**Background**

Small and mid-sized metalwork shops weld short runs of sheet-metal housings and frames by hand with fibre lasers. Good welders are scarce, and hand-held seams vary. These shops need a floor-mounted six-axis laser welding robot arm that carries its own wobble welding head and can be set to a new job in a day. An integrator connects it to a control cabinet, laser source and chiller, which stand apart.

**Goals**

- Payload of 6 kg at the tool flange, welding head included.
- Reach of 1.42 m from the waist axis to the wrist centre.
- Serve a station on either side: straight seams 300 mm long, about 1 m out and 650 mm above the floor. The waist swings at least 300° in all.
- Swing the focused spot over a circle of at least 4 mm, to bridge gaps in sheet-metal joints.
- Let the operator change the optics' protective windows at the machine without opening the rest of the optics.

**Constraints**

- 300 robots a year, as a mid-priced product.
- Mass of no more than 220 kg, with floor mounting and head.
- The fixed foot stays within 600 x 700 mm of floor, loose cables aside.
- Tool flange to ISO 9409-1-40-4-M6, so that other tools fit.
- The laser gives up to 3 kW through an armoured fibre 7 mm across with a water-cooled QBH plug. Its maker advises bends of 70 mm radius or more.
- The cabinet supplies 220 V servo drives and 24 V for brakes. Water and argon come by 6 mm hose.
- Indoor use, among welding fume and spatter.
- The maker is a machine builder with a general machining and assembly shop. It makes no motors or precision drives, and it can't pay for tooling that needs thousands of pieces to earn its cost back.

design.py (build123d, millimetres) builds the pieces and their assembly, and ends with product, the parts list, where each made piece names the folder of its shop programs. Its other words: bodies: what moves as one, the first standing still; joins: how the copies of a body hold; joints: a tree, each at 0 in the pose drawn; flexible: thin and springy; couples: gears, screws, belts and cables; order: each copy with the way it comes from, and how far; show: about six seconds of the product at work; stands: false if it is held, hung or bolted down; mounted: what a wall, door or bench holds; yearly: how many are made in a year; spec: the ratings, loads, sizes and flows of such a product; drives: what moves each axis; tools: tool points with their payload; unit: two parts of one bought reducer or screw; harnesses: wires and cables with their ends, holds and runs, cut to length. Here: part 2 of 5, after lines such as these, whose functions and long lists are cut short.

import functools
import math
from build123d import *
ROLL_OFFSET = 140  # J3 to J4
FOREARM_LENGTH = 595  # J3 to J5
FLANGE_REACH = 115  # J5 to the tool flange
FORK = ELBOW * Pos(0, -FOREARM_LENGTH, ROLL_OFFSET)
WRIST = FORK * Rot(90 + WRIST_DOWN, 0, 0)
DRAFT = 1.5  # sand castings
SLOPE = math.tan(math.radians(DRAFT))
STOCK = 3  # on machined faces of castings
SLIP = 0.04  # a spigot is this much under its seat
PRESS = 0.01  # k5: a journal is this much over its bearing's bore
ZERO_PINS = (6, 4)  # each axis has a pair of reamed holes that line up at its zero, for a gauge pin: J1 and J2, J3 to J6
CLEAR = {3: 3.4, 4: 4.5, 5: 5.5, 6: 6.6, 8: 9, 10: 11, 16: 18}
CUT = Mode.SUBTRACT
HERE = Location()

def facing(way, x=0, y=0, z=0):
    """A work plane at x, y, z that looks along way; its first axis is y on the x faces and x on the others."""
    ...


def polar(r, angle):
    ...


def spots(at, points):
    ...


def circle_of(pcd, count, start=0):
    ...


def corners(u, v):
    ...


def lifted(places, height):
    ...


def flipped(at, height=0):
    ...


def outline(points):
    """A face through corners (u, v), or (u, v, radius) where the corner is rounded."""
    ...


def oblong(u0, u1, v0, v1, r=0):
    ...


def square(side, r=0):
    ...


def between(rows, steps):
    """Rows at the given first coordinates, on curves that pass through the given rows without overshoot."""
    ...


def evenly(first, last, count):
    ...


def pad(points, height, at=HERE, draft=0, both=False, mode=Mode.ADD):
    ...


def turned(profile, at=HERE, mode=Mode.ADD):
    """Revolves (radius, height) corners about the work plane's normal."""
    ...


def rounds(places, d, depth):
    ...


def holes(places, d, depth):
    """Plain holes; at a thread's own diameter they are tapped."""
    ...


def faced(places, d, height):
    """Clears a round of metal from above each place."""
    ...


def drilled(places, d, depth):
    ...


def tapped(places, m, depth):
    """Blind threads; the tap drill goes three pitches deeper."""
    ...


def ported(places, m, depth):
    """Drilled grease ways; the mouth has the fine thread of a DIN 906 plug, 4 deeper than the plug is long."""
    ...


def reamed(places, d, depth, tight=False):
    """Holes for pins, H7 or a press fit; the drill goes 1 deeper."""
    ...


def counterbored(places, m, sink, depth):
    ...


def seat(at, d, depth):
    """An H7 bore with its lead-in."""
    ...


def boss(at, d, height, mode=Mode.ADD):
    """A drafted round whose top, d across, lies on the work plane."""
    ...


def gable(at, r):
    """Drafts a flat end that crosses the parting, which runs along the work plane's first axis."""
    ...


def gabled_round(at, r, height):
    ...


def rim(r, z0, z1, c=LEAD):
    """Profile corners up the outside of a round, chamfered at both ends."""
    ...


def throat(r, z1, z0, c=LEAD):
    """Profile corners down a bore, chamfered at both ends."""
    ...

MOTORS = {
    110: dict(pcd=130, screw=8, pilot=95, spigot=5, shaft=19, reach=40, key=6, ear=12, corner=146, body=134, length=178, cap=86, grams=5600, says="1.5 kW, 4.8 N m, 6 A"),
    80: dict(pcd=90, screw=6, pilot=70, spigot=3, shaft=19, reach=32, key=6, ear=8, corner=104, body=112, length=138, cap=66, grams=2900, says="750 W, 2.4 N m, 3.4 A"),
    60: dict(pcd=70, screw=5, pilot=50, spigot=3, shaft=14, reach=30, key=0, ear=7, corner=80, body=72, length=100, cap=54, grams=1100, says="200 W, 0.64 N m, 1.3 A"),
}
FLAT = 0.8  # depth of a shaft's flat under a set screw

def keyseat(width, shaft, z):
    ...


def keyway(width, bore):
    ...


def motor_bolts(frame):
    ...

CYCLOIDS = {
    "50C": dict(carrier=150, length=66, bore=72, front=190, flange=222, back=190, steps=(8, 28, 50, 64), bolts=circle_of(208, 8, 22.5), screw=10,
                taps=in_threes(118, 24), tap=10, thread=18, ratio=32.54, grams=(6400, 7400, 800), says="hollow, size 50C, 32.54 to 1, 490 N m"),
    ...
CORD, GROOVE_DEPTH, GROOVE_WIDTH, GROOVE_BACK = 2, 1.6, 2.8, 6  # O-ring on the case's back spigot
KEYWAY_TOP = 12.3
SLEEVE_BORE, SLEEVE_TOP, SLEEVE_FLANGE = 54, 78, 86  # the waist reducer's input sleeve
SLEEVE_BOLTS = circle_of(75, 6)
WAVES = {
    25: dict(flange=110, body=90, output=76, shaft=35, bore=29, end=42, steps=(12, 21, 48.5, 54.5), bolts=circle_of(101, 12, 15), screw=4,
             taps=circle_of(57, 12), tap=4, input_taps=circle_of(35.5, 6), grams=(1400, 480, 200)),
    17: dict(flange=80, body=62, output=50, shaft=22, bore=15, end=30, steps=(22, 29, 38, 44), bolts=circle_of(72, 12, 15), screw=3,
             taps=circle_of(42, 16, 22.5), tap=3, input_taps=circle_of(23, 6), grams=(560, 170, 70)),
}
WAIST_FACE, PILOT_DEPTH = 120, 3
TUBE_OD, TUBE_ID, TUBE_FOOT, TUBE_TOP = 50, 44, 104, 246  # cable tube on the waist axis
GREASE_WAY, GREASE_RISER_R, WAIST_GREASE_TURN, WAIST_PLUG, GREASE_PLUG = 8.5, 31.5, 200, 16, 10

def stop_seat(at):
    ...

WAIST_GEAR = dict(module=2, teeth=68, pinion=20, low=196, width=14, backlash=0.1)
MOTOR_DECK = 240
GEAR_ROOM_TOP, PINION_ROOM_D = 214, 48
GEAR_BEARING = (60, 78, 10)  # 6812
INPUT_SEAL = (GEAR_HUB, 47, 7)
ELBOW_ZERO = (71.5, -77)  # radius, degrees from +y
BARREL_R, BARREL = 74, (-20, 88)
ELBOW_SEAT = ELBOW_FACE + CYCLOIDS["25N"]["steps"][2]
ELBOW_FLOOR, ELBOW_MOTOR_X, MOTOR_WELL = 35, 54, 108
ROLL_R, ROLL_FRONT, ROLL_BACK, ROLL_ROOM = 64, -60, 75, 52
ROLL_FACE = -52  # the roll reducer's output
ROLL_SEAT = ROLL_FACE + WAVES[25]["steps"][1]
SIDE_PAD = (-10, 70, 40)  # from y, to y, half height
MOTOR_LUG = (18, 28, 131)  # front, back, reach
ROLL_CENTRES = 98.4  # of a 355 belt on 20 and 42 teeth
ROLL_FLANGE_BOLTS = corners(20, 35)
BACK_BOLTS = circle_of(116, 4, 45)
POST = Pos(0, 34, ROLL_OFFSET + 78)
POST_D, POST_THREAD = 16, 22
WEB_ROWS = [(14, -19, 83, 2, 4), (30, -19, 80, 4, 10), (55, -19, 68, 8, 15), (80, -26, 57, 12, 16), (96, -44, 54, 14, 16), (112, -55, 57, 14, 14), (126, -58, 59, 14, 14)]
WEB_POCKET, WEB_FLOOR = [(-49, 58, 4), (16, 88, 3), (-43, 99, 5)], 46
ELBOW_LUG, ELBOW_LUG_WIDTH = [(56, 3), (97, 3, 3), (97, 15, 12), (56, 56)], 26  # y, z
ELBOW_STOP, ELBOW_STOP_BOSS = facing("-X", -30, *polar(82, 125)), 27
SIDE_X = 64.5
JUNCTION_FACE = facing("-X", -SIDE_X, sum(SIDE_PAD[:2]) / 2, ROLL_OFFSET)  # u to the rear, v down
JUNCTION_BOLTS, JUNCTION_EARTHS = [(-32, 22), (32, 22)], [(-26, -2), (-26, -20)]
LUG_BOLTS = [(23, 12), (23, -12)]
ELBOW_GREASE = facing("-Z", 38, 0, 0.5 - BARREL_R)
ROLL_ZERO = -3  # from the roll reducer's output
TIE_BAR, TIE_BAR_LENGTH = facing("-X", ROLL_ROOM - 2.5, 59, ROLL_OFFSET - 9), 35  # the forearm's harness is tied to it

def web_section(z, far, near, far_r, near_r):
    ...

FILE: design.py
@functools.cache
def elbow_body():
    axis, side = facing("+Y", z=ROLL_OFFSET), facing("+X", z=ROLL_OFFSET)
    with BuildPart() as body:
        turned([(0, ROLL_FRONT - 5), (ROLL_R - 3, ROLL_FRONT - 5), (ROLL_R, ROLL_FRONT + 14, 20), (ROLL_R, ROLL_BACK + 5), (0, ROLL_BACK + 5)], axis)
        for end in (flipped(axis, ROLL_FRONT - 4), axis * Pos(0, 0, ROLL_BACK + 4)):
            gable(end * Rot(0, 0, 90), ROLL_R + 1)
        turned([(0, BARREL[0]), (BARREL_R + SLOPE * BARREL[0], BARREL[0]), (BARREL_R, 0), (BARREL_R - SLOPE * BARREL[1], BARREL[1], 4), (0, BARREL[1])], facing("+X"))
        add(Solid.make_loft([web_section(*row) for row in between(WEB_ROWS, evenly(WEB_ROWS[0][0], WEB_ROWS[-1][0], 12))]))
        boss(ELBOW_STOP * Pos(0, 0, 1), ELBOW_STOP_BOSS, 22)
        pad(oblong(*SIDE_PAD[:2], -SIDE_PAD[2] - 2, SIDE_PAD[2] + 2, 8), SIDE_X, side, DRAFT)
        pad(oblong(SIDE_PAD[0] - 5, SIDE_PAD[1] + 4.5, -SIDE_PAD[2] - 2, SIDE_PAD[2] + 2, 5), SIDE_X + STOCK, flipped(side), DRAFT)
        pad(oblong(MOTOR_LUG[0] - 2.5, MOTOR_LUG[1] + STOCK + 1.5, -42.5, 42.5, 4), MOTOR_LUG[2], side, 1.1)
        pad([(-14, 50), (68, 50), (68, 78 + STOCK, 3), (14, 78 + STOCK, 6)], 17, side, DRAFT, both=True)
        pad(ELBOW_LUG, ELBOW_LUG_WIDTH, facing("+X"), DRAFT)
        pad(oblong(BARREL_R - 10, BARREL_R + 3, -7, 7, 4), -BARREL[0], facing("-X") * Rot(0, 0, -ELBOW_ZERO[1]), DRAFT)
        pad(WEB_POCKET, WEB_FLOOR - 70, facing("+X", 70), 3, mode=CUT)
        boss(facing("-X", ELBOW_MOTOR_X + STOCK), MOTOR_WELL + 2, 40, CUT)
        pad(oblong(1, 16, -31, 31, 4), 30, facing("-X", ROLL_R + 1, z=ROLL_OFFSET), DRAFT, mode=CUT)  # belt window
        pad(oblong(22, 62, -12, 23, 8), 24 + STOCK, facing("+X", -ROLL_R - 1 - STOCK, z=ROLL_OFFSET), DRAFT, mode=CUT)  # cable window
    return body.part


@functools.cache
def elbow_room(past=7):
    r = WAVES[25]["body"] / 2 - STOCK
    with BuildPart() as room:
        turned([(0, ROLL_FRONT - past), (r, ROLL_FRONT - past), (r, -12), (ROLL_ROOM, -12, 4), (ROLL_ROOM, ROLL_BACK + past), (0, ROLL_BACK + past)], facing("+Y", z=ROLL_OFFSET))
        rounds([TIE_BAR], 14, 6)
    return room.part


def make_elbow_housing():
    reducer, motor, wave = CYCLOIDS["25N"], MOTORS[80], WAVES[25]
    case, well, front = facing("-X", ELBOW_SEAT), facing("+X", ELBOW_MOTOR_X), facing("-Y", 0, ROLL_SEAT, ROLL_OFFSET)
    back, lug = facing("+Y", 0, ROLL_BACK, ROLL_OFFSET), facing("+Y", ROLL_CENTRES, MOTOR_LUG[1], ROLL_OFFSET)
    with BuildPart() as housing:
        add(elbow_body())
        add(elbow_room(), mode=CUT)
        faced([case], reducer["flange"] + 1, 40)
        seat(case, reducer["back"], ELBOW_FLOOR - ELBOW_SEAT)
        tapped(spots(case, reducer["bolts"]), reducer["screw"], 13.5)
        faced([well], MOTOR_WELL, 10)
        seat(well, motor["pilot"], motor["spigot"] + 1)
        seat(well * Pos(0, 0, -motor["spigot"] - 1), INPUT_SEAL[1], INPUT_SEAL[2] + 2)
        holes([well], INPUT_SEAL[1] - 6, 20)
        tapped(spots(well, motor_bolts(80)), motor["screw"], 13.5)
        faced([facing("-Y", 0, ROLL_FRONT, ROLL_OFFSET), back], 2 * ROLL_R + 2, 10)
        faced([front], wave["flange"] + 5, ROLL_SEAT - ROLL_FRONT)
        seat(front, wave["body"], 25)
        tapped(spots(front, wave["bolts"]), wave["screw"], 12.5)
        tapped(spots(back, BACK_BOLTS), 4, 8)
        pad(oblong(ROLL_R + 1 - ROLL_CENTRES, 50, -50, 50), 6, lug, mode=CUT)
        holes([lug], 42, 14)
        holes(spots(lug, ROLL_FLANGE_BOLTS), 4, 14)
        tapped(spots(facing("+X", MOTOR_LUG[2], 0, ROLL_OFFSET), LUG_BOLTS), 4, 7)
        faced([POST], 110, 6)
        holes([POST], POST_D, POST_THREAD + 5)
        faced([ELBOW_STOP], ELBOW_STOP_BOSS + 2, 4)
        stop_seat(ELBOW_STOP)
        faced([JUNCTION_FACE], 130, 6)
        tapped(spots(JUNCTION_FACE, JUNCTION_BOLTS), 6, 10)
        tapped(spots(JUNCTION_FACE, JUNCTION_EARTHS), 4, 8)
        ported([ELBOW_GREASE], GREASE_PLUG, 30)
        reamed([facing("-X", BARREL[0], *polar(*ELBOW_ZERO)), Pos(0, ROLL_FACE + ROLL_ZERO, ROLL_OFFSET + ROLL_R)], ZERO_PINS[1], 8)
        holes([flipped(TIE_BAR, TIE_BAR.position.X - SIDE_X)], 4, SIDE_X - TIE_BAR.position.X)
    return housing.part


# ---------------------------------------------------------------- forearm fork; origin at the wrist centre
FORK_R, FORK_HALF, FORK_LENGTH, FORK_END = 44, 62, 296, 348
GAP_HALF, GAP_END = 35, 148
CHEEK_SEAT = 46
MOTOR_SEAT = 51
BEND_CENTRES, TWIST_CENTRES = 190, 280  # of a 500 and a 680 belt on 24 teeth
WRIST_FLANGE_BOLTS = corners(38, 22)
COVER_BOLTS = [(y, side * 39.5) for y in (48, FORK_LENGTH / 2, FORK_LENGTH - 48) for side in (1, -1)] + [(-45, 0), (FORK_LENGTH + 45, 0)]
EAR_R = 5
NECK_BOLTS = corners(51, 15)
NECK_PILOT = 66
DOWEL = (6, 16)
FORK_DOWEL, ROLL_DOWEL = [(41, 0)], [(50, 0)]
BEND_ZERO, TWIST_ZERO = 36, (66, -10)  # J5's holes line up with the wrist straight; J6's, in the nose and the tool flange, take a gauge with two pins
WRIST_BEARING = (50, 65, 7)  # 6810
RETAINER_BOLTS = circle_of(73, 6, 30)
WRIST_DRIVES = (("-X", BEND_CENTRES), ("+X", TWIST_CENTRES))
FLANGE_ROOM = oblong(-48, 48, -32, 32, 13)  # its corners leave a full wall at the fork's round end
FORK_EARTH = facing("-X", -FORK_HALF, 242.5)  # under the far belt cover


@functools.cache
def fork_body():
    wide, end = FORK_HALF + STOCK + 1, FORK_END + STOCK + 1
    with BuildPart() as body:
        pad(oblong(-FORK_R, FORK_LENGTH + FORK_R, -FORK_R, FORK_R, FORK_R), wide, facing("+X"), both=True)
        pad(oblong(FORK_LENGTH, end + 1, -26, 26), wide, facing("+X"), both=True)
        pad(oblong(-45 - EAR_R, -30, -EAR_R, EAR_R, EAR_R), wide, facing("+X"), both=True)
        turned(oblong(0, 42, FORK_LENGTH, end + 1), facing("+Y"))
        pad([(GAP_HALF, -60), (wide, -60), (wide, end), (-wide, end), (-wide, -60), (-GAP_HALF, -60), (-GAP_HALF, GAP_END, 8), (GAP_HALF, GAP_END, 8)],
            FORK_R + 1, draft=1.2, both=True, mode=Mode.INTERSECT)
    return body.part


@functools.cache
def fork_room(past=5):
    out = FORK_HALF + past
    with BuildPart() as room:
        pad([(GAP_END + 8, -37, 5), (310, -37, 20), (FORK_END - 12, -20, 8), (FORK_END - 12, 20, 8), (310, 37, 20), (GAP_END + 8, 37, 5)], 40, facing("+X"), both=True)
        for _, y in WRIST_DRIVES:
            pad(oblong(y - 33, y + 33, -31.5, 31.5, 6), out, facing("+X"), both=True)
        pad(oblong(TWIST_CENTRES, FORK_END - 16, -21, 21, 8), out, facing("-X"))  # way to the motors' plugs
        pad(oblong(BEND_CENTRES, BEND_CENTRES + 47, -21, 21, 4), out, facing("+X"))
        for way in ("+X", "-X"):
            pad(oblong(46, GAP_END - 10, -32, 32, 10), out - 43, facing(way) * Pos(0, 0, 43))
        turned(oblong(0, 28, FORK_END - 30, FORK_END + past), facing("+Y"))
    return room.part


def make_fork():
    wave, end = WAVES[17], facing("+Y", y=FORK_END)
    with BuildPart() as fork:
        add(fork_body())
        add(fork_room(), mode=CUT)
        faced([end], 200, 10)
        seat(end, NECK_PILOT, 5)
        tapped(spots(end, NECK_BOLTS), 6, 15)
        reamed(spots(end, FORK_DOWEL), DOWEL[0], DOWEL[1] / 2, tight=True)
        tapped([FORK_EARTH], 4, 8)
        reamed([facing("+X", CHEEK_SEAT, -BEND_ZERO)], ZERO_PINS[1], CHEEK_SEAT - GAP_HALF)
        for (way, y), bore, bolts in zip(WRIST_DRIVES, (wave["body"], WRIST_BEARING[1]), (wave["bolts"], RETAINER_BOLTS)):
            side, cheek, motor = (facing(way) * Pos(u, 0, x) for u, x in ((0, FORK_HALF), (0, CHEEK_SEAT), (y, MOTOR_SEAT)))
            faced([side], 800, 10)
            tapped(spots(side, COVER_BOLTS), 3, 7.5)
            faced([cheek], wave["flange"] + 1, 20)
            seat(cheek, bore, CHEEK_SEAT)
            holes(spots(cheek, bolts), 3, CHEEK_SEAT - GAP_HALF)
            pad(FLANGE_ROOM, 20, motor, mode=CUT)
            tapped(spots(motor, WRIST_FLANGE_BOLTS), 4, 13)
    return fork.part


# ---------------------------------------------------------------- belt cover; origin on its land, on the wrist axis
COVER_HEIGHT, COVER_LIP, COVER_WALL, COVER_EDGE, COVER_R = 26, 4, 3.5, 16, 42


@functools.cache
def cover_body():
    low = Pos(0, 0, -2)
    with BuildPart() as body:
        pad(oblong(-COVER_R, FORK_LENGTH + COVER_R, -COVER_R, COVER_R, COVER_R), COVER_HEIGHT + 2, low, 3)
        fillet(body.faces().sort_by(Axis.Z)[-1].edges(), COVER_EDGE)
        pad(oblong(-FORK_R, FORK_LENGTH + FORK_R, -FORK_R, FORK_R, FORK_R), COVER_LIP + 2, low, 3)
        pad(oblong(-45 - EAR_R, FORK_LENGTH + 45 + EAR_R, -EAR_R, EAR_R, EAR_R), COVER_LIP + 2, low, 3)
    return body.part


def cover_room():
    r = COVER_R - COVER_WALL
    with BuildPart() as room:
        pad(oblong(-r, FORK_LENGTH + r, -r, r, r), COVER_HEIGHT + 2 - COVER_WALL, Pos(0, 0, -2), 3)
        fillet(room.faces().sort_by(Axis.Z)[-1].edges(), COVER_EDGE - COVER_WALL)
        for at in spots(facing("-Z", z=-2), COVER_BOLTS[:6]):
            boss(at, 13, COVER_HEIGHT, CUT)
    return room.part


def make_belt_cover():
    with BuildPart() as cover:
        add(cover_body())
        add(cover_room(), mode=CUT)
        faced([facing("-Z")], 800, 5)
        counterbored(spots(Pos(0, 0, COVER_HEIGHT), COVER_BOLTS), 3, COVER_HEIGHT - COVER_LIP + 0.5, COVER_HEIGHT)
    return cover.part


# ---------------------------------------------------------------- forearm neck; origin on its face toward the fork, z toward the elbow
NECK = FORK * facing("+Y", y=FORK_END)
ROLL_DISC = 10  # thickness of the roll flange
NECK_LENGTH = FOREARM_LENGTH + ROLL_FACE - ROLL_DISC - FORK_END
NECK_R, NECK_WALL, NECK_FOOT, NECK_FLANGE_R, NECK_FLANGE = (42, 45.5), 6, 10, 60, 14
ROLL_BOLTS = circle_of(104, 8, 22.5)
ROLL_PILOT = 84
BACK_FACE = (47, 6)  # the flanges are faced behind for their screws: from this radius, so wide
BUSH = (56, 8, 28)  # the cable bush in the neck: across, thick, depth of its seat


@functools.cache
def neck_body():
    top = NECK_LENGTH - NECK_FLANGE
    with BuildPart() as body:
        turned([(0, -9), (NECK_R[0], -9), (NECK_R[0], NECK_FOOT + 10, 30), (NECK_R[1], top - 30, 30), (NECK_R[1], top), (0, top)])
        add(gabled_round(facing("-Z", z=top - STOCK - 0.5), NECK_FLANGE_R, NECK_FLANGE + 3 * STOCK))
        for end in (facing("-Z", z=-7.5), Pos(0, 0, NECK_LENGTH + STOCK + 0.5)):
            gable(end, NECK_FLANGE_R + 5)
        pad(oblong(-FORK_HALF, FORK_HALF, -STOCK - 1, NECK_FOOT + STOCK, 2), 26, facing("-Y"), DRAFT, both=True)
        for way in ("+Y", "-Y"):  # ribs along the top and the underside
            middle = facing(way, z=NECK_LENGTH / 2)
            pad(oblong(-9, 9, 21 - NECK_LENGTH / 2, NECK_LENGTH / 2 - 21, 8), NECK_R[1] + 2.5 - 36, middle * Pos(0, 0, 36), 8)
        pad([(-NECK_R[0] - 3, 5), (NECK_R[0] + 3, 5), (NECK_R[1] + 3, top - 14), (NECK_R[1] - 2, top - 6), (2 - NECK_R[1], top - 6), (-NECK_R[1] - 3, top - 14)], 7, facing("-Y"), 8, both=True)  # and along both sides
    return body.part


@functools.cache
def neck_room(past=10):
    with BuildPart() as room:
        r = NECK_R[1] - NECK_WALL - 1
        turned([(0, -past), (24, -past), (24, BUSH[2] + 2), (NECK_R[0] - NECK_WALL, BUSH[2] + 14, 8), (r, NECK_LENGTH - 40, 30), (r, NECK_LENGTH + past), (0, NECK_LENGTH + past)])
    return room.part


def make_neck():
    r = (NECK_PILOT - SLIP) / 2
    with BuildPart() as neck:
        add(neck_body())
        add(neck_room(), mode=CUT)
        turned([(0, -4), *rim(r, -4, 0)[:2], (r, 0), (90, 0), (90, -12), (0, -12)], mode=CUT)
        seat(facing("-Z", z=-4), BUSH[0], BUSH[2])
        faced([Pos(0, 0, NECK_LENGTH)], 140, 10)
        seat(Pos(0, 0, NECK_LENGTH), ROLL_PILOT, 4)
        for z in (NECK_FOOT, NECK_LENGTH - NECK_FLANGE - BACK_FACE[1]):
            turned(oblong(BACK_FACE[0], 90, z, z + BACK_FACE[1]), mode=CUT)
        holes(spots(Pos(0, 0, NECK_LENGTH), ROLL_BOLTS), CLEAR[5], NECK_FLANGE)
        holes(spots(facing("-Z"), NECK_BOLTS), CLEAR[6], NECK_FOOT)
        reamed(spots(facing("-Z"), FORK_DOWEL) + spots(Pos(0, 0, NECK_LENGTH), ROLL_DOWEL), DOWEL[0], DOWEL[1] / 2 + 0.5)
    return neck.part


# ---------------------------------------------------------------- wrist body; origin at the wrist centre, z along J6
WRIST_R, WRIST_HALF, NOSE_R = 40, 33, 41
BEND_FACE, WRIST_WEB, WRIST_ROOM = -24, 6, 49
TWIST_FACE = 101  # the twist reducer's output
TWIST_SEAT = TWIST_FACE - WAVES[17]["steps"][1]
HUB_BOLTS = circle_of(58, 6)
WRIST_CORE = (22, 14)  # radii as cast: across, along


@functools.cache
def wrist_body():
    with BuildPart() as body:
        side = WRIST_HALF + STOCK
        turned(oblong(0, WRIST_R, -side - 1, side + 1), facing("+X"))
        for way in ("+X", "-X"):
            gable(facing(way) * Pos(0, 0, side) * Rot(0, 0, 90), WRIST_R + 1)
        turned([(0, 0), (30, 0), (32, 52, 8), (NOSE_R, 61, 4), (NOSE_R, TWIST_SEAT + 4), (0, TWIST_SEAT + 4)])
        gable(Pos(0, 0, TWIST_SEAT + STOCK), NOSE_R + 1)
    return body.part


def wrist_room():
    with BuildPart() as room:
        turned([(0, BEND_FACE + WRIST_WEB + STOCK), (WRIST_CORE[0], BEND_FACE + WRIST_WEB + STOCK, 3), (WRIST_CORE[0], WRIST_HALF + 5), (0, WRIST_HALF + 5)], facing("+X"))
        turned(oblong(0, WRIST_CORE[1], 0, TWIST_SEAT + 5))
    return room.part


def make_wrist_body():
    wave, near, far, nose = WAVES[17], facing("+X", WRIST_HALF), facing("-X", -WRIST_HALF), Pos(0, 0, TWIST_SEAT)
    with BuildPart() as wrist:
        add(wrist_body())
        add(wrist_room(), mode=CUT)
        faced([near, far, nose], 2 * NOSE_R + 2, 6)
        holes([far], wave["body"] + 2, WRIST_HALF + BEND_FACE - 2)
        seat(facing("-X", BEND_FACE - 2), wave["output"], 2)
        holes(spots(facing("-X", BEND_FACE), wave["taps"]), CLEAR[wave["tap"]], WRIST_WEB)
        seat(near, WRIST_ROOM, WRIST_HALF - BEND_FACE - WRIST_WEB)
        tapped(spots(near, HUB_BOLTS), 3, 7)
        seat(nose, wave["body"], 10)
        holes([nose], 36, TWIST_SEAT - 14)
        tapped(spots(nose, wave["bolts"]), 3, 10)
        reamed([near * Pos(0, BEND_ZERO), facing("-X", -NOSE_R, 0, TWIST_ZERO[0])], ZERO_PINS[1], 6)
    return wrist.part


CAP_HEIGHT, CAP_SEAT, CAP_SKIRT, CAP_R = 12, 4, 6.7, NOSE_R + 0.5  # the nose cap; origin on the twist reducer's flange
NOSE_CAP = [(CAP_R, -CAP_SKIRT), (CAP_R, CAP_HEIGHT - 5), (CAP_R - 1, CAP_HEIGHT - 2.5), (CAP_R - 4, CAP_HEIGHT), *throat(WAVES[17]["body"] / 2 + 0.1, CAP_HEIGHT, 0),
            (WAVES[17]["flange"] / 2 + 0.15, 0), (WAVES[17]["flange"] / 2 + 0.15, -CAP_SKIRT)]


def make_nose_cap():
    with BuildPart() as cap:
        turned(NOSE_CAP)
        counterbored(spots(Pos(0, 0, CAP_HEIGHT), WAVES[17]["bolts"]), WAVES[17]["screw"], CAP_HEIGHT - CAP_SEAT, CAP_HEIGHT)
    return cap.part


# ---------------------------------------------------------------- waist gears and cable tube
def flank(module, teeth, backlash, r):
    """Half the angle, in degrees, that a 20 degree involute tooth takes up at radius r."""
    base, involute = module * teeth / 2 * math.cos(math.radians(20)), lambda a: math.tan(a) - a
    return math.degrees((math.pi * module / 2 - backlash) / (module * teeth) + involute(math.radians(20)) - involute(math.acos(min(base / r, 1))))


def gear_face(module, teeth, backlash):
    pitch = module * teeth / 2
    root, tip = pitch - 1.25 * module, pitch + module
    start, edges = max(root, pitch * math.cos(math.radians(20))), []
    for k in range(teeth):
        at = lambda r, side, tooth=k: Vector(*polar(r, tooth * 360 / teeth + side * flank(module, teeth, backlash, r)))
        for side in (-1, 1):
            edges.append(Edge.make_three_point_arc(at(start, side), at((start + tip) / 2, side), at(tip, side)))
            if start > root:
                edges.append(Edge.make_line(at(root, side), at(start, side)))
        edges += [Edge.make_three_point_arc(at(tip, -1), at(tip, 0), at(tip, 1)), Edge.make_three_point_arc(at(root, 1), at(root, 0, k + 0.5), at(root, -1, k + 1))]
    face = Face(Wire(edges))
    return face if face.normal_at().Z > 0 else -face


GEAR_SINK = 5.5
PINION_TEETH_AT = (MOTOR_DECK - WAIST_GEAR["low"] - WAIST_GEAR["width"] - 1, MOTOR_DECK - WAIST_GEAR["low"] + 1)
END_WASHER = (6.6, 22, 2)  # ISO 7094


def centre_gear_profile(stock=0):
    """stock: what is left for grinding on the journal and in the pilot."""
    g, shoulder = WAIST_GEAR, GEAR_ROOM_TOP - WAIST_GEAR["low"]
    top, pilot, journal = shoulder + GEAR_BEARING[2], WAIST_FACE + SLEEVE_TOP - g["low"], (GEAR_BEARING[0] + PRESS) / 2 + stock
    return [*rim(g["module"] * (g["teeth"] / 2 + 1), 0, g["width"]), (32, g["width"]), (32, shoulder), (journal, shoulder), *rim(journal, 0, top)[2:],
            (SLEEVE_BORE / 2, top), (SLEEVE_BORE / 2, pilot), (SLEEVE_FLANGE / 2 - stock, pilot), *throat(SLEEVE_FLANGE / 2 - stock, pilot, 0)[2:]]


def make_centre_gear():
    g = WAIST_GEAR
    with BuildPart() as gear:
        turned(centre_gear_profile())
        extrude(gear_face(g["module"], g["teeth"], g["backlash"] / 2), 40, mode=Mode.INTERSECT)
        counterbored(spots(Pos(0, 0, g["width"]), SLEEVE_BOLTS), 5, GEAR_SINK, g["width"])
    return gear.part


def pinion_profile(stock=0):
    g, m, (z0, z1) = WAIST_GEAR, MOTORS[110], PINION_TEETH_AT
    start, floor, bore = m["spigot"] + 1, m["reach"] + 0.5, m["shaft"] / 2 - stock
    return [*rim(16, start, z0)[:2], (16, z0), *rim(g["module"] * (g["pinion"] / 2 + 1), z0, z1), (13, z1), (13, floor), (bore, floor), *throat(bore, floor, start)[2:]]


def make_pinion():
    g, key = WAIST_GEAR, MOTORS[110]["key"]
    with BuildPart() as pinion:
        turned(pinion_profile())
        extrude(gear_face(g["module"], g["pinion"], g["backlash"] / 2), 50, mode=Mode.INTERSECT)
        pad(oblong(0, KEYWAY_TOP, -key / 2, key / 2), 50, mode=CUT)
    return pinion.part


TIGHT = 0.07  # the tube's foot is this much over its bore; the seal runs on the plain size
WAIST_TUBE = [*rim((TUBE_OD + TIGHT) / 2, 0, 0, 1)[:2], ((TUBE_OD + TIGHT) / 2, WAIST_FACE - TUBE_FOOT), (TUBE_OD / 2, WAIST_FACE - TUBE_FOOT + 2),
              *rim(TUBE_OD / 2, 0, TUBE_TOP - TUBE_FOOT, 1)[2:], *throat(TUBE_ID / 2, TUBE_TOP - TUBE_FOOT, 0, 1)]


def make_waist_tube():
    with BuildPart() as tube:
        turned(WAIST_TUBE)
    return tube.part


BUSH_MOUTH, BUSH_SUNK, BUSH_LIP = 34, 20, 6

TUBE_BUSH = [(TUBE_ID / 2 - 0.5, -BUSH_SUNK), (TUBE_ID / 2 + 0.04, 2 - BUSH_SUNK), (TUBE_ID / 2 + 0.04, 0), (TUBE_OD / 2 - 1, 0), *rim(TUBE_OD / 2 - 1, 0, BUSH_LIP)[2:],
             (BUSH_MOUTH / 2 + 4, BUSH_LIP), (BUSH_MOUTH / 2 + 1, BUSH_LIP - 3), (BUSH_MOUTH / 2, BUSH_LIP - 8), (BUSH_MOUTH / 2, 6 - BUSH_SUNK), (BUSH_MOUTH / 2 + 2, -BUSH_SUNK)]


def make_tube_bush():
    """One in each mouth of the waist tube, so that the twisting sleeve touches no metal; origin under its lip"""
    with BuildPart() as bush:
        turned(TUBE_BUSH)
    return bush.part


# ---------------------------------------------------------------- roll flange and tube; origin on the roll reducer's output
ROLL_TUBE_OD, ROLL_STEM, ROLL_TUBE_ID, ROLL_TUBE_END, ROLL_SPIGOT = 27, 26, 22, 81, 3
ROLL_NOSE, ROLL_FLANGE_R = -ROLL_DISC - ROLL_SPIGOT, 56.75
ROLL_FLANGE = [*rim((ROLL_PILOT - SLIP) / 2, ROLL_NOSE, 0)[:2], ((ROLL_PILOT - SLIP) / 2, -ROLL_DISC), *rim(ROLL_FLANGE_R, -ROLL_DISC, 2), *throat(WAVES[25]["output"] / 2, 2, 0)[:2],
               (WAVES[25]["output"] / 2, 0), (ROLL_TUBE_OD / 2, 0), *throat(ROLL_TUBE_OD / 2, 0, ROLL_NOSE)[2:]]
ROLL_TUBE = [*rim(15, ROLL_NOSE - 2, ROLL_NOSE)[:2], (15, ROLL_NOSE), ((ROLL_TUBE_OD - SLIP) / 2, ROLL_NOSE), ((ROLL_TUBE_OD - SLIP) / 2, -1), (ROLL_STEM / 2, 1), *rim(ROLL_STEM / 2, 0, ROLL_TUBE_END)[2:],
             *throat(ROLL_TUBE_ID / 2, ROLL_TUBE_END, ROLL_NOSE - 2, 0.8)]


def make_roll_flange():
    with BuildPart() as flange:
        turned(ROLL_FLANGE)
        holes(spots(HERE, WAVES[25]["taps"]), CLEAR[WAVES[25]["tap"]], -ROLL_NOSE)
        holes(spots(Pos(0, 0, 2), ROLL_BOLTS), 5, ROLL_DISC + 2)
        reamed(spots(Pos(0, 0, 2), ROLL_DOWEL), DOWEL[0], ROLL_DISC + 2, tight=True)
        reamed([facing("-Y", 0, -ROLL_FLANGE_R, ROLL_ZERO)], ZERO_PINS[1], 8)
    return flange.part


def make_roll_tube():
    with BuildPart() as tube:
        turned(ROLL_TUBE)
    return tube.part


GUARD_R, GUARD_DISC, GUARD_HUB, GUARD_LENGTH = ROLL_ROOM - 3, 3, ROLL_STEM / 2 + 5, 12
GUARD_SCREW = facing("-X", -GUARD_HUB, 0, 7.5)
PULLEY_GUARD = [*rim(GUARD_R, 0, GUARD_DISC), (GUARD_HUB, GUARD_DISC), *rim(GUARD_HUB, 0, GUARD_LENGTH)[2:], *throat((ROLL_STEM + 0.1) / 2, GUARD_LENGTH, 0)]


def make_pulley_guard():
    """On the roll tube's end; keeps cables and fingers off the roll pulley."""
    with BuildPart() as guard:
        turned(PULLEY_GUARD)
        holes([GUARD_SCREW], 4, 6)
    return guard.part


# ---------------------------------------------------------------- belt drives: HTD 5M, 9 wide
BELT_PITCH, BELT_WIDTH, BELT_LAND, BELT_BACK = 5, 9, 0.57, 1.17
BELT_TOOTH = [(0.6, 1.85), (1.15, 1.45), (1.42, 0.8), (1.5, 0)]  # half a tooth: along the belt, depth
BELT_PLANE = 25  # from the motor's face
PULLEY_GROOVE = (3.4, 2.2)  # width, depth
ROLL_TEETH, WRIST_TEETH = (20, 42), 24
PULLEY_FACE, PULLEY_HUB, PULLEY_SCREW = 10, 14, 10.2  # the hub's end and its set screw, from the belt's middle
PULLEY_WEB = 6
MOTOR_FLANGE = 6
SLOT_TRAVEL = 2  # each way, to tension the belt
ROLL_BELT_Z = MOTOR_LUG[1] + MOTOR_FLANGE - BELT_PLANE - ROLL_FACE - WAVES[25]["steps"][3]  # from the reducer's input end
BEND_BELT_Z = MOTOR_SEAT + BELT_PLANE + BEND_FACE - WAVES[17]["steps"][3]


def pulley_r(teeth):
    return teeth * BELT_PITCH / (2 * math.pi) - BELT_LAND


def pulley_grooves(teeth, z, width):
    half = PULLEY_GROOVE[0] / 2
    groove = Pos(0, 0, z - width / 2) * outline(oblong(pulley_r(teeth) - PULLEY_GROOVE[1], pulley_r(teeth) + 3, -half, half, half))
    extrude([Rot(0, 0, k * 360 / teeth) * groove for k in range(teeth)], width, mode=CUT)


def driven_pulley_profile(size, teeth, belt_z):
    w, r, z0, z1 = WAVES[size], round(pulley_r(teeth), 2), belt_z - PULLEY_FACE / 2, belt_z + PULLEY_FACE / 2
    hub, well = w["end"] / 2 + 2.5, round(r - 3.5)
    return [*rim(hub, -2, z0)[:2], (hub, z0), (r, z0), (r, z1), (well, z1), (well, PULLEY_WEB), (w["bore"] / 2, PULLEY_WEB), (w["bore"] / 2, 0), (w["end"] / 2, 0), *throat(w["end"] / 2, 0, -2)[2:]]


def make_driven_pulley(size, teeth, belt_z):
    """Origin on the reducer's input end."""
    with BuildPart() as pulley:
        turned(driven_pulley_profile(size, teeth, belt_z))
        pulley_grooves(teeth, belt_z, PULLEY_FACE + 2)
        holes(spots(Pos(0, 0, PULLEY_WEB), WAVES[size]["input_taps"]), CLEAR[3], PULLEY_WEB)
    return pulley.part


def make_roll_pulley():
    return make_driven_pulley(25, ROLL_TEETH[1], ROLL_BELT_Z)


def make_bend_pulley():
    return make_driven_pulley(17, WRIST_TEETH, BEND_BELT_Z)


def make_stock_pulley(teeth, key, flanged=True):
    """Keyed, with a set screw toward +x; origin in the belt's middle. Only the motors' pulleys have flanges, so a belt slides sideways onto the driven one."""
    (width, bore, _), r, half = key, pulley_r(teeth), PULLEY_FACE / 2 + 0.3
    edge = half + 1.2
    outside = [(r + 2.5, -edge), (r + 2.5, -half), (r, -half), (r, half), (r + 2.5, half), (r + 2.5, edge)] if flanged else [(r, -edge), (r, edge)]
    with BuildPart() as pulley:
        turned([*rim(12.5, -PULLEY_HUB, 0)[:2], (12.5, -edge), *outside, *throat(bore / 2, edge, -PULLEY_HUB, 0.3)])
        pulley_grooves(teeth, 0, 2 * (half if flanged else edge))
        keyway(width, bore)
        faced([facing("+X", z=-PULLEY_SCREW)], 4, 14)
    return pulley.part


def make_belt(small, large, centres):
    """Round the motor's pulley at the origin and the driven one at x = centres."""
    r1, r2 = pulley_r(small) + BELT_LAND, pulley_r(large) + BELT_LAND
    a = math.asin((r1 - r2) / centres)
    wrap, run = r1 * (math.pi / 2 + a), centres * math.cos(a)
    half = wrap + run + r2 * (math.pi / 2 - a)

    def point(s, h):  # s along the pitch line from behind the motor's pulley, h outside it
        side, s = (1, s) if 0 <= s <= half else (-1, -s if s < 0 else 2 * half - s)
        if s < wrap:
            return -(r1 + h) * math.cos(s / r1), side * (r1 + h) * math.sin(s / r1)
        if s < wrap + run:
            return (r1 + h) * math.sin(a) + (s - wrap) * math.cos(a), side * ((r1 + h) * math.cos(a) - (s - wrap) * math.sin(a))
        return centres + (r2 + h) * math.cos((half - s) / r2), side * (r2 + h) * math.sin((half - s) / r2)

    teeth = round(2 * half / BELT_PITCH)
    tooth = [(-u, h) for u, h in BELT_TOOTH[::-1]] + BELT_TOOTH
    inside = [point(k * 2 * half / teeth + u, 0.03 - BELT_LAND - depth) for k in range(teeth) for u, depth in tooth]
    back = [point(s, BELT_BACK) for s in (-wrap, 0, wrap, wrap + run, half, -wrap - run)]
    with BuildPart() as belt:
        with BuildLine() as loop:
            ThreePointArc(*back[:3])
            Line(*back[2:4])
            ThreePointArc(*back[3:])
            Line(back[5], back[0])
        extrude(Pos(0, 0, -BELT_WIDTH / 2) * Face(loop.wire(), [Wire.make_polygon(inside)]), BELT_WIDTH, dir=(0, 0, 1))
    return belt.part


ROLL_MOTOR_PLATE, WRIST_MOTOR_PLATE = oblong(-31, 31, -40, 40, 4), oblong(-45.5, 45.5, -31, 31, 12)


def slot(u, v):
    r = CLEAR[4] / 2
    return oblong(u - r - SLOT_TRAVEL, u + r + SLOT_TRAVEL, v - r, v + r, r)


def make_motor_flange(plate, bolts):
    with BuildPart() as flange:
        pad(plate, MOTOR_FLANGE)
        seat(facing("-Z"), MOTORS[60]["pilot"], MOTOR_FLANGE)
        holes(spots(facing("-Z"), motor_bolts(60)), MOTORS[60]["screw"], MOTOR_FLANGE)
        for u, v in bolts:
            pad(slot(u, v), MOTOR_FLANGE, mode=CUT)
    return flange.part


def make_roll_motor_flange():
    return make_motor_flange(ROLL_MOTOR_PLATE, ROLL_FLANGE_BOLTS)


def make_wrist_motor_flange():
    return make_motor_flange(WRIST_MOTOR_PLATE, WRIST_FLANGE_BOLTS)


# ---------------------------------------------------------------- wrist shafts; origins at the wrist centre
SHAFT_BEARING = (10, 22, 6)  # 6900
HUB_ENDS, HUB_FLANGE = (24, 60), 3
MITRE = dict(module=1.25, teeth=20, face=5.5, back=22, hub=18, bore=8, screw=18.5, backlash=0.14)  # the pair runs in 30 ml of gear grease, shut in the wrist body
SHAFT_TIP, SHAFT_COLLAR, CROSS_SHAFT_END = 11, 13, 82
BEVEL_FLANGE = 4
BEVEL_SEAT = TWIST_FACE - WAVES[17]["steps"][3]
JOURNAL = CHEEK_SEAT - WRIST_BEARING[2]
WRIST_HUB = [*rim((WRIST_ROOM - SLIP) / 2, HUB_ENDS[0], 0)[:2], ((WRIST_ROOM - SLIP) / 2, WRIST_HALF), (32, WRIST_HALF), *rim(32, 0, WRIST_HALF + HUB_FLANGE, 0.3)[2:], (26, WRIST_HALF + HUB_FLANGE), (26, JOURNAL),
             ((WRIST_BEARING[0] + PRESS) / 2, JOURNAL), *rim((WRIST_BEARING[0] + PRESS) / 2, 0, CHEEK_SEAT)[2:], (16, CHEEK_SEAT), *rim(16, 0, HUB_ENDS[1])[2:],
             *throat(SHAFT_BEARING[1] / 2, *HUB_ENDS[::-1])[:2], (SHAFT_BEARING[1] / 2, HUB_ENDS[1] - SHAFT_BEARING[2]), (9.5, HUB_ENDS[1] - SHAFT_BEARING[2]),
             (9.5, HUB_ENDS[0] + SHAFT_BEARING[2]), (SHAFT_BEARING[1] / 2, HUB_ENDS[0] + SHAFT_BEARING[2]), *throat(SHAFT_BEARING[1] / 2, *HUB_ENDS[::-1])[2:]]
RETAINER = [*rim(40, 0, 3), *throat(30.5, 3, 0, 0.3)]
GEAR_STUB = [(0, SHAFT_TIP), *rim(MITRE["bore"] / 2 - 0.01, SHAFT_TIP, 0)[:2], (MITRE["bore"] / 2 - 0.01, MITRE["back"]), (SHAFT_COLLAR / 2, MITRE["back"])]
CROSS_SHAFT = [*GEAR_STUB, (SHAFT_COLLAR / 2, HUB_ENDS[0]), (SHAFT_BEARING[0] / 2 + 0.005, HUB_ENDS[0]), (SHAFT_BEARING[0] / 2 + 0.005, HUB_ENDS[1]), (SHAFT_BEARING[0] / 2 - 0.01, HUB_ENDS[1] + 1),
               *rim(SHAFT_BEARING[0] / 2 - 0.01, 0, CROSS_SHAFT_END)[2:], (0, CROSS_SHAFT_END)]
BEVEL_SHAFT = [*GEAR_STUB, (SHAFT_COLLAR / 2, BEVEL_SEAT - BEVEL_FLANGE), *rim(15, BEVEL_SEAT - BEVEL_FLANGE, BEVEL_SEAT, 0.3), ((WAVES[17]["bore"] - SLIP) / 2, BEVEL_SEAT),
               *rim((WAVES[17]["bore"] - SLIP) / 2, 0, BEVEL_SEAT + 4)[2:], (0, BEVEL_SEAT + 4)]
GEAR_FLAT = (MITRE["bore"] / 2 - FLAT, MITRE["screw"] - 2.5, MITRE["screw"] + 2.5)  # height, from, to
PULLEY_FLAT = (SHAFT_BEARING[0] / 2 - FLAT, MOTOR_SEAT + BELT_PLANE - PULLEY_SCREW - 2.5, MOTOR_SEAT + BELT_PLANE - PULLEY_SCREW + 2.5)
GEAR_KEY, PULLEY_KEY = (3, MITRE["bore"], 16.5), (3, SHAFT_BEARING[0], MOTOR_SEAT + BELT_PLANE)  # stock gears with an 8 bore have a 3 keyway, to JIS B 1301
PULLER_SLOTS = [oblong(*ends, -4.5, 4.5, 4.5) for ends in ((18, 40), (-40, -18))]  # a puller's claws reach behind the inner ring


def make_wrist_hub():
    with BuildPart() as hub:
        turned(WRIST_HUB)
        holes(spots(Pos(0, 0, WRIST_HALF + HUB_FLANGE), HUB_BOLTS), CLEAR[3], HUB_FLANGE)
        for claw in PULLER_SLOTS:
            pad(claw, 12, Pos(0, 0, WRIST_HALF + HUB_FLANGE), mode=CUT)
    return hub.part


def make_retainer():
    with BuildPart() as ring:
        turned(RETAINER)
        holes(spots(facing("-Z"), RETAINER_BOLTS), CLEAR[3], 3)
        holes([facing("-Z", -BEND_ZERO)], CLEAR[ZERO_PINS[1]], 3)
    return ring.part


CLAMP_RING = (35, WRIST_ROOM - 0.5, 1)


def make_clamp_ring():
    """Under the sixteen screws of J5's output: 65 MPa on the casting, and 100 N m by friction against a peak of 56."""
    bore, outside, thick = CLAMP_RING
    with BuildPart() as ring:
        turned(oblong(bore / 2, outside / 2, 0, thick))
        holes(spots(Pos(0, 0, thick), WAVES[17]["taps"]), CLEAR[WAVES[17]["tap"]], thick)
    return ring.part


def make_cross_shaft():
    with BuildPart() as shaft:
        turned(CROSS_SHAFT)
        for x, z0, z1 in (GEAR_FLAT, PULLEY_FLAT):
            pad(oblong(-6, 6, z0, z1), 3, facing("+X", x), mode=CUT)
        keyseat(*GEAR_KEY)
        keyseat(*PULLEY_KEY)
    return shaft.part


def make_bevel_shaft():
    with BuildPart() as shaft:
        turned(BEVEL_SHAFT)
        pad(oblong(-6, 6, *GEAR_FLAT[1:]), 3, facing("+X", GEAR_FLAT[0]), mode=CUT)
        keyseat(*GEAR_KEY)
        holes(spots(Pos(0, 0, BEVEL_SEAT), WAVES[17]["input_taps"]), CLEAR[3], BEVEL_FLANGE)
    return shaft.part


def make_mitre_gear():
    """Straight teeth that point at the origin; a set screw toward +x."""
    m, s = MITRE["module"], math.sqrt(0.5)
    cone = m * MITRE["teeth"] / 2 / s
    inner = 1 - MITRE["face"] / cone

    def point(h, side, size):  # h above the pitch cone
        along, across = polar(cone + h, side * flank(m, MITRE["teeth"] / s, MITRE["backlash"], cone + h))
        return Vector(along * s, across, (2 * cone - along) * s) * size

    def tooth(size):
        left, right = ([point(h, side, size) for h in (-1.5 * m, 0, m)] for side in (-1, 1))
        return Wire([Edge.make_three_point_arc(*left), Edge.make_line(left[2], right[2]), Edge.make_three_point_arc(*right[::-1]), Edge.make_line(right[0], left[0])])

    root = point(-1.25 * m, 0, 1.01)
    with BuildPart() as gear:
        turned([(MITRE["bore"] / 2, root.Z * (inner - 0.02)), (root.X * (inner - 0.02), root.Z * (inner - 0.02)), (root.X, root.Z), (root.X - 1.5, root.Z + 1.5), (MITRE["hub"] / 2, root.Z + 1.5),
                *rim(MITRE["hub"] / 2, 0, MITRE["back"])[2:], (MITRE["bore"] / 2, MITRE["back"])])
        with PolarLocations(0, MITRE["teeth"]):
            add(Solid.make_loft([tooth(1), tooth(inner)], ruled=True))
        keyway(*GEAR_KEY[:2])
        faced([facing("+X", z=MITRE["screw"])], 4, 12)
    return gear.part


# ---------------------------------------------------------------- tool flange to ISO 9409-1-40-4-M6, and spacer; origins on the flange's face
TOOL_BOLTS, TOOL_DOWEL, TOOL_PILOT = circle_of(40, 4, 45), [(0, 20)], 25
TWIST_BOLTS = WAVES[17]["taps"][::2]  # on steel and at their full 2 N m, eight hold 80 N m against a peak of 44
TOOL_R, TOOL_THICK, TOOL_SINK, SPACER_LENGTH, DOWEL_SUNK = 29, FLANGE_REACH - TWIST_FACE, 5, 25, 10
TOOL_RIM, TOOL_SINK_D = (50, 6), 6  # the rim on which tools may centre: across, long; narrow counterbores leave it a wall of 1
TOOL_FLANGE = [(0, -TOOL_THICK), (WAVES[17]["output"] / 2, -TOOL_THICK), *throat(WAVES[17]["output"] / 2, 0, -TOOL_THICK - 2)[2:], *rim(TOOL_R, -TOOL_THICK - 2, -TOOL_RIM[1]),
               (TOOL_RIM[0] / 2, -TOOL_RIM[1]), *rim(TOOL_RIM[0] / 2, 0, 0)[2:],
               *throat(TOOL_PILOT / 2, 0, -6)[:2], (TOOL_PILOT / 2, -6), (0, -6)]
SPACER = [*rim((TOOL_PILOT - SLIP) / 2, -4, 0)[:2], ((TOOL_PILOT - SLIP) / 2, 0), *rim(27, 0, SPACER_LENGTH), ((TOOL_PILOT - SLIP) / 2, SPACER_LENGTH),
          *rim((TOOL_PILOT - SLIP) / 2, 0, SPACER_LENGTH + 2.5)[2:], (8, SPACER_LENGTH + 2.5), (8, -4)]


def make_tool_flange():
    with BuildPart() as flange:
        turned(TOOL_FLANGE)
        holes(spots(HERE, TWIST_BOLTS), CLEAR[WAVES[17]["tap"]], TOOL_THICK)
        rounds(spots(HERE, TWIST_BOLTS), TOOL_SINK_D, TOOL_SINK)
        holes(spots(HERE, TOOL_BOLTS), 6, TOOL_THICK)
        reamed(spots(HERE, TOOL_DOWEL), DOWEL[0], TOOL_THICK, tight=True)
        reamed([facing("-X", -TOOL_R, 0, TWIST_ZERO[1])], ZERO_PINS[1], 6)
    return flange.part


def make_spacer():
    with BuildPart() as spacer:
        turned(SPACER)
        holes(spots(facing("-Z"), TOOL_BOLTS), CLEAR[6], SPACER_LENGTH)
        reamed([flipped(at) for at in spots(HERE, TOOL_DOWEL)], DOWEL[0], DOWEL[1] - DOWEL_SUNK + 1)
        reamed(spots(Pos(0, 0, SPACER_LENGTH), TOOL_DOWEL), DOWEL[0], DOWEL_SUNK, tight=True)
    return spacer.part


# ---------------------------------------------------------------- head bracket; origin on the spacer's end, z up the head
BRACKET_ANGLE, BRACKET_THICK, BRACKET_HALF, BRACKET_BACK, BRACKET_TOP, BRACKET_HEEL = 45, 12, 50, -25, 126, 32
TOOL = WRIST * Pos(0, 0, FLANGE_REACH)
BRACKET_FOOT = Rot(90 + BRACKET_ANGLE, 0, 0)
BRACKET = TOOL * Pos(0, 0, SPACER_LENGTH) * BRACKET_FOOT.inverse()
HEAD_SIDE, COOLER_THICK, HEAD_RISE = 46, 10, 14
HEAD = BRACKET * Pos(0, BRACKET_BACK - BRACKET_THICK - COOLER_THICK - HEAD_SIDE / 2, HEAD_RISE)
ROD_SEAT = Pos(-44, BRACKET_BACK - BRACKET_THICK / 2, BRACKET_TOP)
HEAD_BOLTS = [(x, z) for x in (-33.5, 33.5) for z in (37, 102)]


def bracket_profile():
    c, s = polar(1, BRACKET_ANGLE)
    front = BRACKET_BACK - BRACKET_THICK
    heel = (BRACKET_HEEL * s, -BRACKET_HEEL * c)
    return [heel, (BRACKET_BACK, -BRACKET_BACK * c / s, 11), (BRACKET_BACK, BRACKET_TOP), (front, BRACKET_TOP), (front, (-front * c - BRACKET_THICK) / s),
            (heel[0] - BRACKET_THICK * c, heel[1] - BRACKET_THICK * s)]


def make_bracket():
    with BuildPart() as bracket:
        pad(bracket_profile(), BRACKET_HALF, facing("+X"), both=True)
        counterbored(spots(BRACKET_FOOT * Pos(0, 0, BRACKET_THICK), TOOL_BOLTS), 6, 6.5, BRACKET_THICK)
        seat(flipped(BRACKET_FOOT), TOOL_PILOT, 3)
        reamed([flipped(at) for at in spots(BRACKET_FOOT, TOOL_DOWEL)], DOWEL[0], DOWEL[1] - DOWEL_SUNK + 1)
        holes(spots(facing("-Y", 0, BRACKET_BACK - BRACKET_THICK, HEAD_RISE), HEAD_BOLTS), CLEAR[6], BRACKET_THICK)
        tapped([ROD_SEAT], ROD_D, ROD_THREAD + 2)
    return bracket.part


# ---------------------------------------------------------------- welding head; origin on the beam, under the focus body
HALF = HEAD_SIDE / 2
BODY_TOP, BEAM_Z, BEAM_D, CELL_D, CELL_FOOT, LENS_D, LENS_THICK, FOCUS_LENS_Z = 112, 88, 22, 36, 64, 30, 6, 44
COLUMN_X, MIRROR_FOOT, MIRROR_BEVEL = -53.5, 32, 26
MIRROR_LEFT = 2 * COLUMN_X + HALF
DRAWER_SLOT, DRAWER_DEPTH, DRAWER_Z, DRAWER_SCREW, DRAWER_LEAD = (19, 7, 4.2), 42, 21, 12, 1  # the slot: half width, half height, corner; its mouth is eased at 30 degrees
CONE_BOLTS, TOP_BOLTS, COLUMN_BOLTS = circle_of(36, 4, 45), corners(18.5, 18.5), corners(26.8, 17)
GAS_PORT = facing("+X", HALF, 0, 9) * Rot(0, 0, 25)
LAMP_FOOT = facing("+X", HALF, 4, 47)
LAMP_BOLTS = [(-19, 0), (11, 0)]
POINTER_FOOT = facing("-X", -HALF, 0, 8)
POINTER_BOLTS, HOLDER_BOLTS = [(4.5, 0), (-4.5, 0)], [(0, 3.8), (0, -3.8)]
BODY_BOLTS = [(x, z) for x in (-16, 16) for z in (36, 58)]  # from the cooling plate
MIRROR_BOLTS = [(-56, 52), (-42, 52), (-76, 63), (-30, 76)]
DISPLAY = facing("-Y", -48, -HALF, 80)
DISPLAY_BOLTS = corners(21, 19)
FIELD_DEPTH = 0.6
BODY_FIELDS = ((facing("-Y", 3, -HALF, 82), oblong(-16, 16, -25, 25, 2.5)), (facing("+X", HALF, -6, 92), oblong(-3, 3, -11, 11, 3)))  # sunk fields for the type plate and the serial number
COLUMN = Pos(COLUMN_X, 0, BODY_TOP)
COLUMN_FOOT, COLUMN_HEIGHT, WEDGE_D, WEDGE_HEIGHT, UPPER_DRAWER_Z = 6, 79.7, 34, 18, 57
COLUMN_PILOT, WEDGE_FOOT = 38, 3  # the ring that centres the collimator and carries its motors: across, depth in each housing
LEAD_SLOT, LEAD_Z = 7, 11  # each motor's lead boss slides up a slot, which also keeps it from turning
CROSS_PILOT, CROSS_DEPTHS = 26, (3, 5)  # the sleeve that centres the mirror housing on the focus body
CELL_PIN, PIN_TIP, SPLITTER_PIN_Z = (3, 6), 15.5, CELL_FOOT + 4  # a pin in a keyway clocks each mirror's cell
# The fold mirror's cell is drawn down on a thick O-ring by three screws from below; they tilt it by up to 1 degree, which centres the beam by 3 each way
FOLD_FLOOR, FOLD_RING, FOLD_GAP, FOLD_SCREWS, FOLD_SINK = 58, (29, 3), 2.4, circle_of(22, 3), 10
FOLD_PIN_Z = FOLD_FLOOR + 5
JACKET, JACKET_OUT, JACKET_Z = (13, 26, 60), 10, 32  # the collimator's water jacket, toward the camera: half width, from, to; how far it stands out; the height of its passage
COLLIMATOR_SEAT = WEDGE_FOOT + 2 * WEDGE_HEIGHT + GROOVE_DEPTH + LENS_THICK  # an O-ring presses each lens on its shoulder; nothing is glued, and four screws free each stack
LEAD_WAY = oblong(-LEAD_SLOT / 2, LEAD_SLOT / 2, -LEAD_SLOT, WEDGE_FOOT + WEDGE_HEIGHT + LEAD_Z + LEAD_SLOT / 2 + 1, LEAD_SLOT / 2)
FIBRE_BOLTS, FIBRE_PILOT = circle_of(36, 4, 45), 26
FOCUS_SHIM = 1.2  # under the fibre socket, chosen at the first test: 0.1 more lifts the focus by 0.85
CAMERA_TUBE, C_MOUNT, C_MOUNT_PITCH, CAMERA_BORE = 62, 25.4, 0.794, 24.75  # C-mount: 1"-32
# The camera is screwed onto a dovetail ring on the bench, and dropped into its tube; two set screws draw it down
CAMERA_STEP, CAMERA_COLUMN, CAMERA_FLAT, TUBE_SINK, STEP_SLOT = 24, 36, 5, 5, oblong(-13, -7, 3, 17, 3)  # the tube: a square foot with a slot for its number, then a column with flat corners
CAMERA_SEAT, DOVETAIL_LAND, DOVETAIL, CAMERA_SCREW = (32, 12), 3, (1.5, 5), 6  # across, deep; DOVETAIL: its fall and length
CAMERA_SCREWS = [Rot(0, 0, turn) * facing("+X", CAMERA_SEAT[0] / 2, 0, CAMERA_TUBE - 5) for turn in (45, 135)]
BODY_CONE = 10  # the focus body's lower corners are coned off at 45 degrees, to this height
COOLER = [(MIRROR_LEFT, 57, 3), (MIRROR_LEFT + 28, 29, 3), (42, 29, 3), (42, BODY_TOP, 3), (MIRROR_LEFT, BODY_TOP, 3)]
WATER_PORTS, WATER_DEPTH = (-50, -70), 36
# The beam is 12 across between the lenses. The wedges turn it by up to 0.9 degrees, which swings its focus on a circle of 5.5.
COLLIMATING, FOCUSING, FOCUS_Z = 60, 175, -128
CONE_END, TIP_COLLAR, TIP_END, TIP_THREAD, TIP_STEM, TIP_NUT = -74, -80, -110, 14, 16, (17, 4)  # M14 x 1; the tip is set from 2 in to 4 out, and locked by its nut
CONE_THREAD, CONE_SINK = 14, (7, 6)  # the screws' counterbores: across, metal under the head
CONE_BORES = ((16, -54), (TIP_THREAD - 1, CONE_END + CONE_THREAD))  # diameter and lower end
TIP_BORES = ((10.5, -92), (9, -104), (8, TIP_END))  # they clear the swinging beam by 0.5


def drill_steps(bores):
    """Profile corners down a hole that is drilled in steps."""
    return [p for (d, z), (less, _) in zip(bores, bores[1:]) for p in ((d / 2, z), (less / 2, z - 0.18 * (d - less)))] + [(bores[-1][0] / 2, bores[-1][1])]


GAS_CONE = [(TIP_THREAD / 2, CONE_END), (10, CONE_END), (10.5, CONE_END + 0.5), (12.5, -14), (22.5, -3), (22.5, 0),
            ((BEAM_D - SLIP) / 2, 0), *rim((BEAM_D - SLIP) / 2, 0, 3)[2:], (CONE_BORES[0][0] / 2, 3), *drill_steps(CONE_BORES), (TIP_THREAD / 2, CONE_END + CONE_THREAD)]
TIP_RELIEF = TIP_THREAD - 1.5
NOZZLE_TIP = [(4.8, TIP_END), (7, TIP_COLLAR - 5), (8.5, TIP_COLLAR - 4), (8.5, TIP_COLLAR), (TIP_RELIEF / 2, TIP_COLLAR), (TIP_RELIEF / 2, TIP_COLLAR + 2), (TIP_THREAD / 2, TIP_COLLAR + 2),
              *rim(TIP_THREAD / 2, 0, TIP_COLLAR + TIP_STEM, 0.7)[2:], (TIP_BORES[0][0] / 2, TIP_COLLAR + TIP_STEM), *drill_steps(TIP_BORES)]
COLUMN_RING = [*rim((COLUMN_PILOT - SLIP) / 2, -WEDGE_FOOT, WEDGE_FOOT), *throat(12, WEDGE_FOOT, -WEDGE_FOOT, 0.3)]
CROSS_SLEEVE = [*rim((CROSS_PILOT - SLIP) / 2, -CROSS_DEPTHS[0], CROSS_DEPTHS[1] - 0.2), *throat(BEAM_D / 2, CROSS_DEPTHS[1] - 0.2, -CROSS_DEPTHS[0], 0.3)]
CROSSING = facing("-X", -HALF, 0, BEAM_Z)


def slot_outline(more=0):
    half, high, r = (size + more for size in DRAWER_SLOT)
    return oblong(-half, half, -high, high, r)


def drawer_slot(z):
    front = facing("-Y", 0, -HALF, z)
    pad(slot_outline(), -DRAWER_DEPTH, front, mode=CUT)
    pad(slot_outline(DRAWER_LEAD), 2 * DRAWER_LEAD, flipped(front), 30, mode=CUT)
    tapped(spots(front, [(0, DRAWER_SCREW)]), 4, 8)


def make_focus_body():
    top = Pos(0, 0, BODY_TOP)
    with BuildPart() as body:
        pad(square(HEAD_SIDE), BODY_TOP)
        turned([(HALF + 0.5, 0), (HALF + 0.5 + BODY_CONE, 0), (HALF + 0.5 + BODY_CONE, BODY_CONE)], mode=CUT)
        seat(top, CELL_D, BODY_TOP - CELL_FOOT)
        holes([top], LENS_D + 0.1, BODY_TOP - FOCUS_LENS_Z)
        holes([top], BEAM_D, BODY_TOP)
        seat(CROSSING, CROSS_PILOT, CROSS_DEPTHS[0])
        holes([CROSSING], BEAM_D, 12)
        reamed([facing("+Y", 0, HALF, SPLITTER_PIN_Z)], CELL_PIN[0], 6, tight=True)
        drawer_slot(DRAWER_Z)
        tapped(spots(top, TOP_BOLTS) + spots(facing("-Z"), CONE_BOLTS), 3, 7)
        tapped(spots(LAMP_FOOT, LAMP_BOLTS), 3, 6)
        tapped(spots(POINTER_FOOT, POINTER_BOLTS), 3, 7)
        tapped([facing("+Y", x, HALF, z) for x, z in BODY_BOLTS], 4, 7.5)
        holes([GAS_PORT], 6, 14)
        for at, field in BODY_FIELDS:
            pad(field, -FIELD_DEPTH, at, mode=CUT)
    return body.part


def make_mirror_housing():
    with BuildPart() as housing:
        pad([(-HALF, MIRROR_FOOT), (-HALF, BODY_TOP), (MIRROR_LEFT, BODY_TOP), (MIRROR_LEFT, MIRROR_FOOT + MIRROR_BEVEL), (MIRROR_LEFT + MIRROR_BEVEL, MIRROR_FOOT)], HALF, facing("-Y"), both=True)
        seat(COLUMN, COLUMN_PILOT, WEDGE_FOOT)
        seat(COLUMN * Pos(0, 0, -WEDGE_FOOT), CELL_D, BODY_TOP - WEDGE_FOOT - FOLD_FLOOR)
        counterbored(spots(facing("-Z", COLUMN_X, 0, MIRROR_FOOT), FOLD_SCREWS), 3, FOLD_SINK, FOLD_FLOOR - MIRROR_FOOT)
        reamed([facing("+Y", COLUMN_X, HALF, FOLD_PIN_Z)], CELL_PIN[0], 6, tight=True)
        holes([flipped(CROSSING)], CROSS_PILOT + 2 * GROOVE_WIDTH, GROOVE_DEPTH)
        seat(flipped(CROSSING, GROOVE_DEPTH), CROSS_PILOT, CROSS_DEPTHS[1] - GROOVE_DEPTH)
        holes([flipped(CROSSING)], BEAM_D, 20)
        tapped(spots(COLUMN, COLUMN_BOLTS) + spots(DISPLAY, DISPLAY_BOLTS), 3, 7)
        tapped([facing("+Y", x, HALF, z) for x, z in MIRROR_BOLTS], 4, 7.5)
    return housing.part


def jacket_ports():
    """Inlet in front, outlet behind."""
    return [facing(way, HALF + JACKET_OUT / 2, side * JACKET[0], JACKET_Z) for way, side in (("-Y", -1), ("+Y", 1))]


def make_collimator_housing():
    """Origin under its foot, on the fibre's axis."""
    top = Pos(0, 0, COLUMN_HEIGHT)
    with BuildPart() as housing:
        pad(oblong(COLUMN_X + HALF, -COLUMN_X - HALF, -HALF, HALF), COLUMN_FOOT)
        pad(square(HEAD_SIDE), COLUMN_HEIGHT)
        pad(oblong(-JACKET[0], *JACKET), JACKET_OUT, facing("+X", HALF))
        drilled(jacket_ports()[:1], 5, 2 * JACKET[0])
        holes(jacket_ports(), 6, 7.6)
        seat(facing("-Z"), COLUMN_PILOT, WEDGE_FOOT)
        seat(facing("-Z", z=WEDGE_FOOT), WEDGE_D, 2 * WEDGE_HEIGHT)
        seat(top, FIBRE_PILOT, 4)
        holes([facing("-Z")], LENS_D + 0.1, COLLIMATOR_SEAT)
        holes([top], BEAM_D, COLUMN_HEIGHT)
        drawer_slot(UPPER_DRAWER_Z)
        holes(spots(Pos(0, 0, COLUMN_FOOT), COLUMN_BOLTS), CLEAR[3], COLUMN_FOOT)
        tapped(spots(top, FIBRE_BOLTS), 3, 7)
        pad(LEAD_WAY, -8, facing("-Y", y=-HALF), mode=CUT)
    return housing.part


def make_camera_tube():
    with BuildPart() as tube:
        pad(square(CAMERA_COLUMN), CAMERA_TUBE)
        chamfer(tube.edges().filter_by(Axis.Z), CAMERA_FLAT)
        pad(square(HEAD_SIDE), CAMERA_STEP)
        pad(STEP_SLOT, -1, facing("-Y", y=-HALF), mode=CUT)
        holes([Pos(0, 0, CAMERA_TUBE)], CAMERA_BORE, CAMERA_TUBE)
        seat(Pos(0, 0, CAMERA_TUBE), CAMERA_SEAT[0], CAMERA_SEAT[1] + 0.5)
        holes(lifted(CAMERA_SCREWS, CAMERA_SCREW + 0.5), 4, CAMERA_SCREW + 1)
        counterbored(spots(Pos(0, 0, CAMERA_STEP), TOP_BOLTS), 3, TUBE_SINK, TUBE_SINK)
        holes(spots(facing("-Z"), TOP_BOLTS), CLEAR[3], CAMERA_STEP - TUBE_SINK)
    return tube.part


def dovetail_r(z):
    return (CAMERA_SEAT[0] - SLIP) / 2 - DOVETAIL[0] * (z + CAMERA_SEAT[1] - DOVETAIL_LAND) / DOVETAIL[1]


DOVETAIL_ENDS = (DOVETAIL_LAND - CAMERA_SEAT[1], DOVETAIL_LAND + DOVETAIL[1] - CAMERA_SEAT[1])
